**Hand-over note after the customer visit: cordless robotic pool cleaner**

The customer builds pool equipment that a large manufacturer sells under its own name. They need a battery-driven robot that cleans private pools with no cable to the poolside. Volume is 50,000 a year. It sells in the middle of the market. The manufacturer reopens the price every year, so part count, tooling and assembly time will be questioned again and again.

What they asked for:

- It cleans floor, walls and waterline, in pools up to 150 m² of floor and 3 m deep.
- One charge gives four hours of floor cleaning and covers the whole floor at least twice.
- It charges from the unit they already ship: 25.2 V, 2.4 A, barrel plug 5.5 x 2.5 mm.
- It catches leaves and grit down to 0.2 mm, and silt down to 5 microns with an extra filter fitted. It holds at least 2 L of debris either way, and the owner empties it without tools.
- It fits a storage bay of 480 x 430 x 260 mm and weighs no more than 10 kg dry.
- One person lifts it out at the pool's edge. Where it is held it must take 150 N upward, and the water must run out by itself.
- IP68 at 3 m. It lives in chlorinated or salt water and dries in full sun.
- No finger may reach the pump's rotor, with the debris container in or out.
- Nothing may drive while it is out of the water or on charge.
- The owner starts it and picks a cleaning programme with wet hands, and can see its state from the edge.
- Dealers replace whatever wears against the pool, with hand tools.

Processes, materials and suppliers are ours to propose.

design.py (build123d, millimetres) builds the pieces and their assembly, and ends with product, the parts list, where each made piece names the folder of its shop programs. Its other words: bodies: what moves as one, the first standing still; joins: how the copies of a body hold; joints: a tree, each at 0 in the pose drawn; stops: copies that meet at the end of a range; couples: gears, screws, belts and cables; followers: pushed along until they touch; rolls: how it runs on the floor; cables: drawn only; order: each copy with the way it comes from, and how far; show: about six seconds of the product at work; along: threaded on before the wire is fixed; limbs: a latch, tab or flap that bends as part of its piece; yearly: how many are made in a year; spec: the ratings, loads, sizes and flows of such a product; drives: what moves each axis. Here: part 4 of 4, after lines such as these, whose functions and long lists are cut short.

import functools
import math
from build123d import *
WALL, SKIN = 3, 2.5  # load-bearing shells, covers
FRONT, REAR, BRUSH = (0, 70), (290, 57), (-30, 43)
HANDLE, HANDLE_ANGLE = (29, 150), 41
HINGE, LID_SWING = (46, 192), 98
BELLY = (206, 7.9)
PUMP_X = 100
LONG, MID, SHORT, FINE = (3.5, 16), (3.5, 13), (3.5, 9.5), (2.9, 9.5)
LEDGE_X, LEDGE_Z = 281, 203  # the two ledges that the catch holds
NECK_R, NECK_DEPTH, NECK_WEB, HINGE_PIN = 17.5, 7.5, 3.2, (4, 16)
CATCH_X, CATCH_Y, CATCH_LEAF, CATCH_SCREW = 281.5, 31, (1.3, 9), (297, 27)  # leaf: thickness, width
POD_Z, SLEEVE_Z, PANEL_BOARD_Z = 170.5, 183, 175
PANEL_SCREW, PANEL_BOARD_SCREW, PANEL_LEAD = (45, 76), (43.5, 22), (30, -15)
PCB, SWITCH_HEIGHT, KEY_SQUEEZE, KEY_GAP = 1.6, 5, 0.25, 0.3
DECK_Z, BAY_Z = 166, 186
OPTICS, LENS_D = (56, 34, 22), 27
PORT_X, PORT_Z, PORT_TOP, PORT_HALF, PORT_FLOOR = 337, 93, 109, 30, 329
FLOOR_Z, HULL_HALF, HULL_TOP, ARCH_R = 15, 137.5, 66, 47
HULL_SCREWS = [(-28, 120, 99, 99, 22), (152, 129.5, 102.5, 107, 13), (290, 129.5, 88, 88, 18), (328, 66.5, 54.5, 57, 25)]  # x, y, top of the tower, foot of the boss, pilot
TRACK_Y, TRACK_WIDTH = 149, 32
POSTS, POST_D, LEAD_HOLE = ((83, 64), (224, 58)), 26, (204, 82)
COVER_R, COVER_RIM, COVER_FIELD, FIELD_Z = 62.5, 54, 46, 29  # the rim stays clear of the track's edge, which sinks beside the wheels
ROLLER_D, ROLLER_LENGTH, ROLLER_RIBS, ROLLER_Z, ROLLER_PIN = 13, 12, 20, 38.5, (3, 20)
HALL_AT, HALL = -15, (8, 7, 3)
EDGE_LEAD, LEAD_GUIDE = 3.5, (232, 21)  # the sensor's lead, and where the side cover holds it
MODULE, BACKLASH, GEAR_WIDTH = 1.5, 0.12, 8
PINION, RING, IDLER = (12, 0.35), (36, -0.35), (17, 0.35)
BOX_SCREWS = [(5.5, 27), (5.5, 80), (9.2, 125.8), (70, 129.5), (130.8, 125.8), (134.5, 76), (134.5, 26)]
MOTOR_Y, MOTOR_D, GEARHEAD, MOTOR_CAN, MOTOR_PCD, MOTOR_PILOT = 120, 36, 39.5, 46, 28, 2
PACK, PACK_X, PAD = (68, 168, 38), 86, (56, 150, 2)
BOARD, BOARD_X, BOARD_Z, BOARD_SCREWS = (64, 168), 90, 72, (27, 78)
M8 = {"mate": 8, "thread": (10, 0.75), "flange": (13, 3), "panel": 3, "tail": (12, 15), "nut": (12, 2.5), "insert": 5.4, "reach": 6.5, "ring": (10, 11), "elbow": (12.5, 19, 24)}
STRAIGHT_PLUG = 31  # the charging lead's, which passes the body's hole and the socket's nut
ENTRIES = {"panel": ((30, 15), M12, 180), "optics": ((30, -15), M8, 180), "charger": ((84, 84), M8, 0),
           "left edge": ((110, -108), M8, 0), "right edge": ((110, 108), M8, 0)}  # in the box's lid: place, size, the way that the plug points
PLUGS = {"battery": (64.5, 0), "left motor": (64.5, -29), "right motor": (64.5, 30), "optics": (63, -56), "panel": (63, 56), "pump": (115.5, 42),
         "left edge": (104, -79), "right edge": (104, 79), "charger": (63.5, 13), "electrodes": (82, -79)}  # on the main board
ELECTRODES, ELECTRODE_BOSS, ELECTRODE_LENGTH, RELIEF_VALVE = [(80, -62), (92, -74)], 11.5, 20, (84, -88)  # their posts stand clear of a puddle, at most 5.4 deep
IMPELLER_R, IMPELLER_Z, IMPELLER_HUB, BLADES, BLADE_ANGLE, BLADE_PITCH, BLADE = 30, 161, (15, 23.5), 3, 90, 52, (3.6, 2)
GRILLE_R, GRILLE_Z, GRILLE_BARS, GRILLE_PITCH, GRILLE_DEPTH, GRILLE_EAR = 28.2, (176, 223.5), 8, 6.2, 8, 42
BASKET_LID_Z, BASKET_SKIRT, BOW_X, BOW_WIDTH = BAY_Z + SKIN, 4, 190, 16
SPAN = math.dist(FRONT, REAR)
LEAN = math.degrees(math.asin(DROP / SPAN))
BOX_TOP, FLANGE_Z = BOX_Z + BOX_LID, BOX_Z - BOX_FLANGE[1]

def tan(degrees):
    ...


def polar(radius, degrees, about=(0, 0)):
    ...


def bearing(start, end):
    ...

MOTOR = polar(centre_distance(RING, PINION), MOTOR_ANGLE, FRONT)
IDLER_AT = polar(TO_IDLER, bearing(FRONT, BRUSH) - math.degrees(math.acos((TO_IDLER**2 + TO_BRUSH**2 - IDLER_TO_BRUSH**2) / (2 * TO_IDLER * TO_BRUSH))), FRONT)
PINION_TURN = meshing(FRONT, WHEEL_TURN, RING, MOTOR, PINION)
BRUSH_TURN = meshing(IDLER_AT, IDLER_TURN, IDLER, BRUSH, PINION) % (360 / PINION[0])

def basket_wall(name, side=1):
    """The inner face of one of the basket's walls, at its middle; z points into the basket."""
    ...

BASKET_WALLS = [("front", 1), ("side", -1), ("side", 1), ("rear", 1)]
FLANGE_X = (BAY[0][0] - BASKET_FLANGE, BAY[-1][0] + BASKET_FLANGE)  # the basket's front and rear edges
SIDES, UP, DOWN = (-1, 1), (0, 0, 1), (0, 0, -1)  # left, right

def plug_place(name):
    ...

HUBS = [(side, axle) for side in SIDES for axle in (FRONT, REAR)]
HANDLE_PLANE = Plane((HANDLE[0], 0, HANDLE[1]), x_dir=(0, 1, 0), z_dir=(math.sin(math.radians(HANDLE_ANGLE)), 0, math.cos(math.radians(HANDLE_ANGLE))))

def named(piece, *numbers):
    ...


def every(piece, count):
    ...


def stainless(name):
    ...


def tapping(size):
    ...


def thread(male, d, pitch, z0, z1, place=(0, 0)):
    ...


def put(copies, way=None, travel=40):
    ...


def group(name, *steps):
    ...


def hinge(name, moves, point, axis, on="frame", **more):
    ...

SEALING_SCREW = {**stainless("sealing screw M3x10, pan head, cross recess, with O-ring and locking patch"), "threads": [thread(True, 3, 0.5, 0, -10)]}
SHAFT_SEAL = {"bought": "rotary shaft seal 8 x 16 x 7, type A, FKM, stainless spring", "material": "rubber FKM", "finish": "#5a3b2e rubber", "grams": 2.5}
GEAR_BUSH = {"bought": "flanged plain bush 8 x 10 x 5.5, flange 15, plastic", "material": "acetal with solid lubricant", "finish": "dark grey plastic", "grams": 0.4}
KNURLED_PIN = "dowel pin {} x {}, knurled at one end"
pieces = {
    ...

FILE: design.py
    "Relief valve": {**stainless("pressure relief valve M10 x 0.75, IP68, opens at 0.5 bar"), "grams": 8, "threads": [thread(True, *M8["thread"], 0, -8)]},
    "Side grommet": {"bought": "split push-in grommet with a tapered lip, for a 12 mm hole, bore 3.5, 3 mm panel", "material": "rubber EPDM", "finish": "black rubber", "grams": 1.1},
    "Panel potting": {"bought": "polyurethane potting resin", "material": "polyurethane resin", "finish": "black plastic", "grams": 0.3},
    "Desiccant": {"bought": "silica gel packet 5 g", "material": "paper", "finish": "#d9b98a paper", "grams": 5},
    "Drive seal": SHAFT_SEAL,
    "Pump seal": SHAFT_SEAL,
    "Wheel bush": {"bought": "flanged plain bush 10 x 12 x 7, flange 18, plastic", "material": "acetal with solid lubricant", "finish": "dark grey plastic", "grams": 0.6},
    "Shaft bush": GEAR_BUSH,
    "Thrust bush": GEAR_BUSH,
    "Motor screw": SEALING_SCREW,
    "Pump screw": SEALING_SCREW,
    "Hub screw": stainless("ISO7380 M4x10"),  # set with thread locker
    "Impeller nut": stainless("ISO7040 M6"),
    "Impeller washer": stainless("ISO7089 M6"),
    "Pinion clip": stainless("DIN6799 6"),
    "Thrust clip": stainless("DIN6799 6"),
    "Roller pin": stainless(KNURLED_PIN.format(*ROLLER_PIN)),
    "Belly pin": stainless("ISO2338 3x20"),
    "Hinge pin": stainless(KNURLED_PIN.format(*HINGE_PIN)),
    "Stop pin": stainless(KNURLED_PIN.format(*HINGE_PIN)),
    "Water electrode": {**stainless(f"sealing screw M3x{ELECTRODE_LENGTH}, pan head, cross recess, with O-ring and locking patch"), "threads": [thread(True, 3, 0.5, 0, -ELECTRODE_LENGTH)]},
    "Electrode nut": stainless("ISO4032 M3"),
    "Hull screw": tapping(LONG),
    **{f"{use} screw": tapping(MID) for use in ("Ballast", "Support", "Clamp", "Box", "Lug", "Duct", "Handle", "Side", "Arm", "Panel", "Cover")},
    **{f"{use} screw": tapping(SHORT) for use in ("Inlet", "Drain", "Toe")},
    **{f"{use} screw": tapping(FINE) for use in ("Carrier", "Board", "Optics", "Grille", "Catch", "Panel board")},
}

SIDE_NAMES = {-1: "left", 1: "right"}
ROLLING, FORWARD, BACK = (0, -1, 0), (-1, 0, 0), (1, 0, 0)  # a wheel that turns about ROLLING runs forward

bodies, joints, couples, drives, joins = {"frame": ["Lower hull-1"]}, [], [], [], []
for n, (side, name) in enumerate(SIDE_NAMES.items(), 1):
    motor_gear, brush_gear, front_hub, rear_hub = 2 * n - 1, 2 * n, 2 * n - 1, 2 * n
    turning = {
        "drive wheel": (FRONT, [f"Drive wheel-{n}", *named("Wheel bush", 4 * n - 3, 4 * n - 2)]),
        "rear wheel": (REAR, [f"Rear wheel-{n}", *named("Wheel bush", 4 * n - 1, 4 * n)]),
        "motor": (MOTOR, [f"Drive motor shaft-{n}", f"Pinion-{motor_gear}", f"Pinion clip-{motor_gear}"]),
        "idler": (IDLER_AT, [f"Idler gear-{n}"]),
        "brush": (BRUSH, [f"Brush shaft-{n}", f"Brush mat-{n}", *named("Brush core", 2 * n - 1, 2 * n), f"Thrust clip-{n}", f"Pinion-{brush_gear}", f"Pinion clip-{brush_gear}"]),
    }
    for part, ((x, z), copies) in turning.items():
        bodies[f"{name} {part}"] = copies
        joints.append(hinge(f"{name} {part}", f"{name} {part}", (x, side * (TRACK_Y + GEAR_WIDTH / 2), z), ROLLING))
    couples += [
        {"follows": f"{name} motor", "drive": f"{name} drive wheel", "ratio": -RING[0] / PINION[0], "between": [f"Pinion-{motor_gear}", f"Drive wheel-{n}"]},
        {"follows": f"{name} idler", "drive": f"{name} drive wheel", "ratio": -RING[0] / IDLER[0], "between": [f"Idler gear-{n}", f"Drive wheel-{n}"]},
        {"follows": f"{name} brush", "drive": f"{name} idler", "ratio": -IDLER[0] / PINION[0], "between": [f"Pinion-{brush_gear}", f"Idler gear-{n}"]},
        {"follows": f"{name} rear wheel", "drive": f"{name} drive wheel", "between": [f"Rear wheel-{n}", f"Drive wheel-{n}"], "belt": f"Track-{n}"},
    ]
    drives.append({"joint": f"{name} drive wheel", "by": [f"Drive motor-{n}", f"Drive motor shaft-{n}"], "rated": 2.5, "peak": 4, "speed": 220})
    plate = f"{name.capitalize()} side plate-1"
    joins += [[copy, plate, "press"] for copy in (*named("Axle", front_hub, rear_hub), *named("Shaft bush", motor_gear, brush_gear), f"Thrust bush-{n}", f"Idler pin-{n}", f"Side float-{n}")]
    joins += [[bush, copies[0], "press"] for _, copies in (turning["drive wheel"], turning["rear wheel"]) for bush in copies[1:]]
    joins += [[f"Brush mat-{n}", core, "press"] for core in named("Brush core", 2 * n - 1, 2 * n)]  # stretched over them, and keyed
    joins += [[f"Side grommet-{n}", plate, "snap"], *([seal, "Box tub-1", "press"] for seal in named("Drive seal", 2 * n - 1, 2 * n)), [f"Pump seal-{n}", "Box lid-1", "press"],
              [f"Hall sensor-{n}", f"Side cover-{n}", "press"], [f"Float-{n}", "Box lid-1", "press"], [f"Button-{n}", "Control panel-1", "press"], [f"Key ring-{n}", f"Button-{n}", "press"],
              [f"Hinge pin-{n}", "Body-1", "press"], [f"Stop pin-{n}", "Body-1", "press"], [f"Socket cap-{n}", f"Handle socket-{n}", "press"], *([half, f"Handle socket-{n}", "glue"] for half in every("Handle half", 2))]
for n, (side, (x, z)) in enumerate(HUBS, 1):
    bodies[f"guide roller {n}"] = [f"Guide roller-{n}", f"Roller magnet-{n}"]
    joints.append(hinge(f"guide roller {n}", f"guide roller {n}", (x, side * (TRACK_Y + ROLLER_Z), z), UP))
    joins += [[f"Roller magnet-{n}", f"Guide roller-{n}", "press"], [f"Roller pin-{n}", f"Hub cap-{n}", "press"], [f"Hub cap-{n}", f"Side cover-{SIDES.index(side) + 1}", "snap"]]

MESHES = ["Front mesh-1", *every("Side mesh", 2), "Rear mesh-1"]
CATCH_OPEN, BASKET_LIFT = 7, 170
bodies.update({
    "impeller": ["Pump motor shaft-1", "Impeller-1", *every("Impeller washer", 2), "Impeller nut-1"],
    "belly roller": ["Belly roller-1"],
    "lid": ["Lid-1", *every("Hinge arm", 2), *every("Arm screw", 4)],
    "basket": ["Basket-1", *MESHES, "Inlet gasket-1", "Inlet flap-1", "Flap bar-1", "Fine filter frame-1", "Fine filter felt-1", "Basket lid-1"],
})
joints += [
    hinge("impeller", "impeller", (PUMP_X, 0, IMPELLER_Z), DOWN),
    hinge("belly roller", "belly roller", (BELLY[0], 0, BELLY[1]), ROLLING),
    hinge("lid", "lid", (HINGE[0], 0, HINGE[1]), ROLLING, range=[0, LID_SWING], holds_by="hand"),
    {"name": "basket", "type": "slide", "on": "frame", "moves": "basket", "at": [BOW_X, 0, BAY_Z], "axis": list(UP), "range": [0, BASKET_LIFT], "after": {"lid": LID_SWING}, "comes_out": True, "holds_by": "hand"},
]
drives.append({"joint": "impeller", "by": ["Pump motor-1", "Pump motor shaft-1"], "rated": 0.25, "peak": 0.3, "speed": 18000})
joins += [
    ["Handle half-1", "Handle half-2", "weld"], ["Panel back-1", "Control panel-1", "weld"], ["Light guide-1", "Control panel-1", "glue"], ["Window-1", "Nose bezel-1", "glue"],
    ["Charging cap-1", "Charging socket-1", "press"], ["Desiccant-1", "Box tub-1", "glue"], ["Battery pad-1", "Battery-1", "glue"], ["Basket lid-1", "Basket-1", "snap"], ["Flap bar-1", "Basket-1", "weld"],
    ["Fine filter felt-1", "Fine filter frame-1", "weld"], ["Inlet gasket-1", "Basket-1", "press"], ["Panel potting-1", "Panel back-1", "glue"], ["Tail float-1", "Body-1", "press"],
    *([mesh, "Basket-1", "weld"] for mesh in MESHES), *([flap, "Drain plate-1", "press"] for flap in every("Drain flap", 3)),
]


def outward(side):
    return (0, side, 0)


def moved(copies, *path):
    return {"put": [copies] if isinstance(copies, str) else copies, "path": [list(move) for move in path]}


def clip_step(copy, turn, side):
    x, z = polar(-9.5, turn)
    return moved(copy, (x, 0, z), (0, 50 * side, 0))


def each_side(steps):
    return [step for n, side in enumerate(SIDES, 1) for step in steps(n, side)]


def motor_steps(n, side):
    return [moved([f"Drive motor-{n}", f"Drive motor shaft-{n}"], (0, -42 * side, 0), (0, 0, 70)), put(named("Motor screw", *range(4 * n - 3, 4 * n + 1)), outward(side), 60),
            *(put(seal, outward(side), 60) for seal in named("Drive seal", 2 * n - 1, 2 * n))]


def socket_steps(n, side):
    return [moved(f"Socket backer-{n}", (0, -20 * side, 0), (0, 0, -100)), put(named("Handle screw", *range(4 * n - 3, 4 * n + 1)), outward(side), 60), put(f"Socket cap-{n}", outward(side))]


def hub_steps(n, side):
    return [put(f"Hub screw-{n}", outward(side)), group(f"guide roller {n}", put(f"Guide roller-{n}"), put(f"Roller magnet-{n}", (0, 0, -side), 20)),
            group(f"hub cap {n}", put(f"Hub cap-{n}"), put(f"@guide roller {n}", outward(side)), put(f"Roller pin-{n}", UP)), put(f"@hub cap {n}", outward(side))]


def flank_steps(n, side):
    name, out, inward, pair = SIDE_NAMES[side], outward(side), outward(-side), (2 * n - 1, 2 * n)
    wheels = {f"Drive wheel-{n}": 4 * n - 3, f"Rear wheel-{n}": 4 * n - 1}
    return [
        group(f"{name} brush", put(f"Brush mat-{n}"), put(f"Brush core-{pair[0]}", inward, 80), put(f"Brush core-{pair[1]}", out, 80), put(f"Brush shaft-{n}", out, 180), clip_step(f"Thrust clip-{n}", BRUSH_TURN, side)),
        moved(f"@{name} brush", (0, 4.3 * side, 0), (-80, 0, -80)),
        group(f"{name} side plate", put(f"{name.capitalize()} side plate-1"), put(named("Axle", *pair), inward, 50), put(named("Shaft bush", *pair), out), put(f"Thrust bush-{n}", inward), put(f"Idler gear-{n}", out), put(f"Idler pin-{n}", out)),
        put(f"@{name} side plate", out, 60), put(named("Side screw", *range(5 * n - 4, 5 * n + 1)), out, 60), put(f"Toe screw-{n}", DOWN),
        put(f"Side grommet-{n}", out, 20),  # the Hall sensor on its lead has come through the plate's hole
        put(named("Pinion", *pair), out, 50),
        *(clip_step(f"Pinion clip-{k}", turn, side) for k, turn in zip(pair, (PINION_TURN, BRUSH_TURN))),
        *(step for wheel, bush in wheels.items() for step in (group(wheel[:-2].lower() + f" {n}", put(wheel), put(f"Wheel bush-{bush}", inward), put(f"Wheel bush-{bush + 1}", out)), put(f"@{wheel[:-2].lower()} {n}", out, 60))),
        {"put": [f"Track-{n}"], "in_place": "wound"},  # laid on the front wheel, and stretched onto the rear one as that turns
        put(f"Side float-{n}", out),
        group(f"{name} side cover", put(f"Side cover-{n}"), put(f"Hall sensor-{n}", inward)), put(f"@{name} side cover", out),
        *(step for k in pair for step in hub_steps(k, side)),
    ]


HANDLE_WAY = (-math.cos(math.radians(HANDLE_ANGLE)), 0, math.sin(math.radians(HANDLE_ANGLE)))
order = [
    group("box lid", put("Box lid-1"), put(["Pump motor-1", "Pump motor shaft-1"], DOWN, 100), put(every("Pump screw", 4), UP, 70), put("Pump seal-1", UP, 70), put("Pump seal-2", UP, 70),
          put(["Panel entry-1", "Optics entry-1", "Charger entry-1", *every("Edge entry", 2), "Relief valve-1", *every("Water electrode", 2)], UP, 100), put(["Panel entry nut-1", *every("Entry nut", 5), *every("Electrode nut", 2)], DOWN)),
    group("sealed box", put("Box tub-1"), put("Battery-1", UP, 100), put("Battery pad-1", UP, 100), put("Battery clamp-1", UP, 100), put(every("Clamp screw", 4), UP, 100), put("Desiccant-1", UP, 100),
          *each_side(motor_steps), put("Main board-1", UP, 60), put(every("Board screw", 4), UP, 60), put("Box gasket-1", UP), put("@box lid", UP), put(every("Box screw", 2 * len(BOX_SCREWS)), UP, 110),
          put("Impeller washer-1", UP), put("Impeller-1", UP), put("Impeller washer-2", UP), put("Impeller nut-1", UP), put("Pump duct-1", UP, 80), put(every("Duct screw", 3), UP, 90), put(every("Float", 2), UP, 90)),
    group("nose", put("Nose bezel-1"), put("Window-1", BACK)),
    group("handle", put("Handle half-1"), put("Handle half-2", tuple(-HANDLE_PLANE.z_dir)), put(every("Handle socket", 2), [-v for v in HANDLE_WAY], 50)),
    group("panel", put("Control panel-1"), put("Light guide-1", DOWN), put(every("Button", 2), DOWN, 50), put(every("Key ring", 2), DOWN, 50), put("Panel board-1", DOWN), put(every("Panel board screw", 2), DOWN),
          put("Panel back-1", DOWN), {"put": ["Panel potting-1"], "in_place": "poured"}),
    group("lid", put("Lid-1"), put(every("Hinge arm", 2), DOWN), put(every("Arm screw", 4), DOWN, 50)),
    group("fine filter", put("Fine filter frame-1"), put("Fine filter felt-1", DOWN, 150)),
    group("basket", put("Basket-1"), *(moved(mesh, tuple(basket_wall(*wall).z_dir * 5), (0, 0, 160)) for mesh, wall in zip(MESHES, BASKET_WALLS)), put("Inlet flap-1", UP, 140), put("Flap bar-1", UP, 140), put("Inlet gasket-1", DOWN),
          put("@fine filter", UP, 190), {**moved("Basket lid-1", (-5, 0, 1.3), (0, 0, 60)), "turn": {"at": [FLANGE_X[1] + 0.5, 0, BASKET_LID_Z], "axis": [0, 1, 0], "angle": 14}}),
    group("top", put("Body-1"), put("Tail float-1", DOWN, 130), put("@nose", FORWARD), moved("Optical sensor-1", (20, 0, 0), (0, 0, -100)), put(every("Optics screw", 2), BACK, 20),
          put("Charging socket-1", BACK), moved("Socket nut-1", (-20, 0, 0), (0, 0, -60)), put("Charging cap-1", BACK),
          put("Outlet grille-1", UP, 70), put(every("Grille screw", 2), UP, 70), put("@basket", UP, 210),
          put("@lid", UP, 80), *each_side(lambda n, side: [put(f"Hinge pin-{n}", outward(side), 120), moved(f"Stop pin-{n}", (0, -20 * side, 0), (-110, 0, 0))]), put("Lid catch-1", BACK, 70), put(every("Catch screw", 2), UP, 60),
          put("@panel", (-0.82, 0, 0.57), 110), put(every("Panel screw", 2), DOWN, 140),
          put("@handle", UP, 110), *each_side(socket_steps),
          moved("Top cover-1", (0, 0, 28), (50, 0, 100)), put(every("Cover screw", 6), DOWN, 160)),
    group("belly roller", put("Belly roller-1"), put("Belly pin-1", outward(1))),
    group("strip", put("Strip carrier-1"), put("@belly roller", UP), put("Belly strip-1", UP)),
    group("drain", put("Drain plate-1"), put(every("Drain flap", 3), DOWN)),
    put("Lower hull-1"), put("Inlet surround-1", DOWN, 50), put("Inlet screw-1", DOWN), put("@strip", DOWN), put(every("Carrier screw", 4), UP, 110),

    put("@drain", UP, 100), put(every("Drain screw", 2), UP, 100), put(every("Ballast", 2), UP, 100), put(every("Ballast screw", 4), UP, 100),
    put("Brush support-1", DOWN, 100), put(every("Support screw", 2), UP), put("@sealed box", UP, 100), put(every("Lug screw", 2), UP, 100),
    put(["Panel plug-1", "Optics plug-1", "Charger plug-1", *every("Edge plug", 2)], UP, 100),  # they hang on the long leads of the top, which stands beside the hull meanwhile
    put("@top", UP, 180), put(every("Hull screw", 2 * len(HULL_SCREWS)), DOWN, 130),
    *each_side(flank_steps),
]


BEND = 3.4  # a lead's least radius, in diameters
PLUG_Z = BOARD_Z + PCB + 7


def lead(d, *corners):
    """A lead along a run of corners, each one rounded."""
    points, radius = [Vector(c) for c in corners], BEND * d
    ways = [(b - a).normalized() for a, b in zip(points, points[1:])]
    through = [(points[0], ways[0])]
    for corner, into, out in zip(points[1:], ways, ways[1:]):
        half = into.get_angle(out) / 2
        run, rise = radius * tan(half), radius / math.cos(math.radians(half)) - radius
        through += [(corner - into * run, into), (corner + (out - into).normalized() * rise, (into + out).normalized()), (corner + out * run, out)]
    return {"d": d, "finish": "black rubber", "through": [["frame", *([round(v, 2) for v in vector] for vector in pair)] for pair in (*through, (points[-1], ways[-1]))]}


def to_board(name, height):
    """The last corner, and the plug on the main board."""
    return [(*PLUGS[name], height), (*PLUGS[name], PLUG_Z)]


def inner_lead(name, *corners):
    """From an entry's solder cups to the board, with a loop at the end of the box: the lid can be lifted 150 and laid aside."""
    place, size, _ = ENTRIES[name]
    return lead(3, (*place, BOX_TOP - size["tail"][1]), *corners, *to_board(name, corners[-1][2]))


def outer_lead(name, d, straight, *corners):
    """From an angled plug straight ahead, and on."""
    _, height, arm = ENTRIES[name][1]["elbow"]
    return lead(d, *((plug_place(name) * Pos(x, 0, height)).position for x in (arm, arm + straight)), *corners)


def on_side(side, *corners):
    return [(x, side * y, z) for x, y, z in corners]


def edge_lead(side):
    under_cover = [polar(math.hypot(*p), bearing((0, 0), p) - LEAN, FRONT) for p in ((LEAD_GUIDE[0] + 10, LEAD_GUIDE[1]), (SPAN + HALL_AT - 12, 0), (SPAN + HALL_AT - HALL[0] / 2, 0))]
    return outer_lead(f"{SIDE_NAMES[side]} edge", EDGE_LEAD, 100, *((x, side * 108, LEAD_HOLE[1]) for x in (234, LEAD_HOLE[0])), *((x, side * (TRACK_Y + FIELD_Z - SKIN - EDGE_LEAD / 2), z) for x, z in (LEAD_HOLE, *under_cover)))


def motor_lead(side):
    outlet = (MOTOR[0] + 8, side * (MOTOR_Y - GEARHEAD - MOTOR_CAN - 2.5))
    return lead(3, (*outlet, MOTOR[1] + 9), (*outlet, 101), *to_board(f"{SIDE_NAMES[side]} motor", 101))


def electrode_lead(place):
    """From a tag under the electrode's nut."""
    x, y = place
    return lead(1.5, (x, y, BOX_TOP + ELECTRODE_BOSS - ELECTRODE_LENGTH), (x, y, 97), (x, -116, 97), (x, -116, 50), (x, -95, 50), (x, -95, 87), *to_board("electrodes", 87))


product = {
    "name": "Cordless robotic pool cleaner",
    "yearly": 50000,
    "pieces": pieces,
    "bodies": bodies,
    "joins": joins,
    "joints": joints,
    "couples": couples,
    "drives": drives,
    "limbs": [{"name": "catch", "of": "Lid catch-1", "box": [[LEDGE_X - 3, -CATCH_Y - CATCH_LEAF[1], BAY_Z + 4], [CATCH_X + 3, CATCH_Y + CATCH_LEAF[1], LEDGE_Z + 6]], "at": [CATCH_X + CATCH_LEAF[0] / 2, 0, BAY_Z + 4], "axis": [0, 1, 0], "range": [0, CATCH_OPEN]}],
    "followers": [{"joint": "catch", "between": ["catch", "Lid-1"], "toward": -1}],
    "stops": [{"joint": "lid", "at": 0, "between": ["Lid-1", "Basket lid-1"]}, {"joint": "lid", "at": LID_SWING, "between": ["Hinge arm-1", "Stop pin-1"]}, {"joint": "basket", "at": 0, "between": ["Basket-1", "Body-1"]}],
    # The robot runs on its tracks, and each drive wheel rolls on the lower run of its own
    "rolls": {"along": list(FORWARD), "wheels": [[f"{name} drive wheel", f"Drive wheel-{n}"] for n, name in enumerate(SIDE_NAMES.values(), 1)]},
    # Rails: the pack gives 21.6 V (25.2 V charged), 8 A at most, through a 10 A fuse on the main board; the charger gives 25.2 V, 2.4 A, through the socket and a diode.
    # A step-down converter makes 5 V, 0.6 A for optics, panel and all Hall sensors; a regulator makes 3.3 V, 0.3 A for processor, inertial sensor and radio.
    # A switch in the charge path opens unless the pack's thermistor reads 0 to 45 C.
    # Each track motor (rated 0.8 A, limited to 1.2 A) and the pump (rated 4.3 A, limited to 5 A) has a three-phase bridge on the main board, reached by its own lead, which also carries its Hall signals.
    # The power button or a charger starts the converter, and the processor holds it on. The bridges hang on a switched rail that the processor cuts at the power button
    # or with dry electrodes, and that a plugged charger cuts by itself. Panel, optics, edge sensors and charging socket plug into the five sealed entries in the box's lid.
    "cables": [
        lead(4, (PACK_X - PACK[0] / 2, 0, 48), (36, 0, 48), (36, 0, 97), *to_board("battery", 97)),
        *(motor_lead(side) for side in SIDES),
        lead(4, (104, -23.6, 97), (104, -50, 97), (72, -50, 102), (70, 72, 102), (PLUGS["pump"][0], 72, 97), *to_board("pump", 97)),
        *(inner_lead(name, *on_side(side, (30, 15, 81), (55.5, 15, 81), (55.5, 38, 93), (55.5, 112, 93), (55.5, 112, 52), (65, 92, 52), (65, 92, 99))) for side, name in zip(SIDES, ("optics", "panel"))),
        *(inner_lead(f"{name} edge", *on_side(side, (110, 108, 36), (72, 108, 36), (72, 108, 92), (104, 102, 92))) for side, name in SIDE_NAMES.items()),
        inner_lead("charger", (84, 84, 85.5), (84, 114, 85.5), (84, 114, 55), (97, 93, 55), (97, 93, 86), (76, 34, 93)),
        *(electrode_lead(place) for place in ELECTRODES),
        # The top's three leads lie in loops: it can be lifted 250, or stood on its nose beside the hull, while they are plugged in
        outer_lead("panel", 4, 28, (-27, -26, 141), (52, -26, 141), (52, 26, 148), (-27, 26, 148), (-27, PANEL_LEAD[1], 154), (*PANEL_LEAD, 154), (*PANEL_LEAD, PANEL_BOARD_Z)),
        outer_lead("optics", 3.5, 12, (-6, -15, 101), (-2, -88, 101), (-27, -88, 101), (-27, 80, 101), (-37, 80, 124), (-37, OPTICS[0] / 2, 124)),
        lead(4, *((plug_place("charger") * Pos(0, 0, STRAIGHT_PLUG + z)).position for z in (0, 14)), (84, 55, 152.5), (128, 55, 150), (128, 106, 150), (245, 106, 140), (290, 72, 110), (290, 0, PORT_Z), (PORT_FLOOR - 18, 0, PORT_Z)),
        *(edge_lead(side) for side in SIDES),
    ],
    "order": order,
    "show": [
        {"light": True, "seconds": 0.4},
        {"move": {"roll": 440, "impeller": 3240}, "seconds": 3, "steady": True},
        {"move": {"lid": LID_SWING}, "seconds": 1.4},
        {"move": {"basket": BASKET_LIFT}, "seconds": 1.2},
    ],
    # On the floor the pump runs at 1900 rpm and takes 28 W, each track 5 W and the logic 3 W: 4 hours take 168 of the pack's 227 Wh, and the rest is for ageing.
    # Only to climb a wall does it run at 3000 rpm, 105 W in all: the jet (4.8 L/s, 13 N) then gives 7.7 N of grip against 4.5 N of weight in water. With a fifth of the time spent so, a new pack lasts 4.2 hours.
    "spec": {
        "size": [425, 386, 234], "grams": 9060, "volts": 21.6, "watts": 42, "run_hours": 4, "ip": 68, "depth_m": 3, "rpm": 3000, "use": "swimming pool, under water, outdoor",
        "flows": [{"of": "water", "bar": 0.1, "in": [183, 0, FLOOR_Z + 3], "out": [PUMP_X, 0, GRILLE_Z[1] - 10]}],
        "loads": [{"on": "Handle half-1", "newtons": 150, "way": list(UP)}],
    },
}
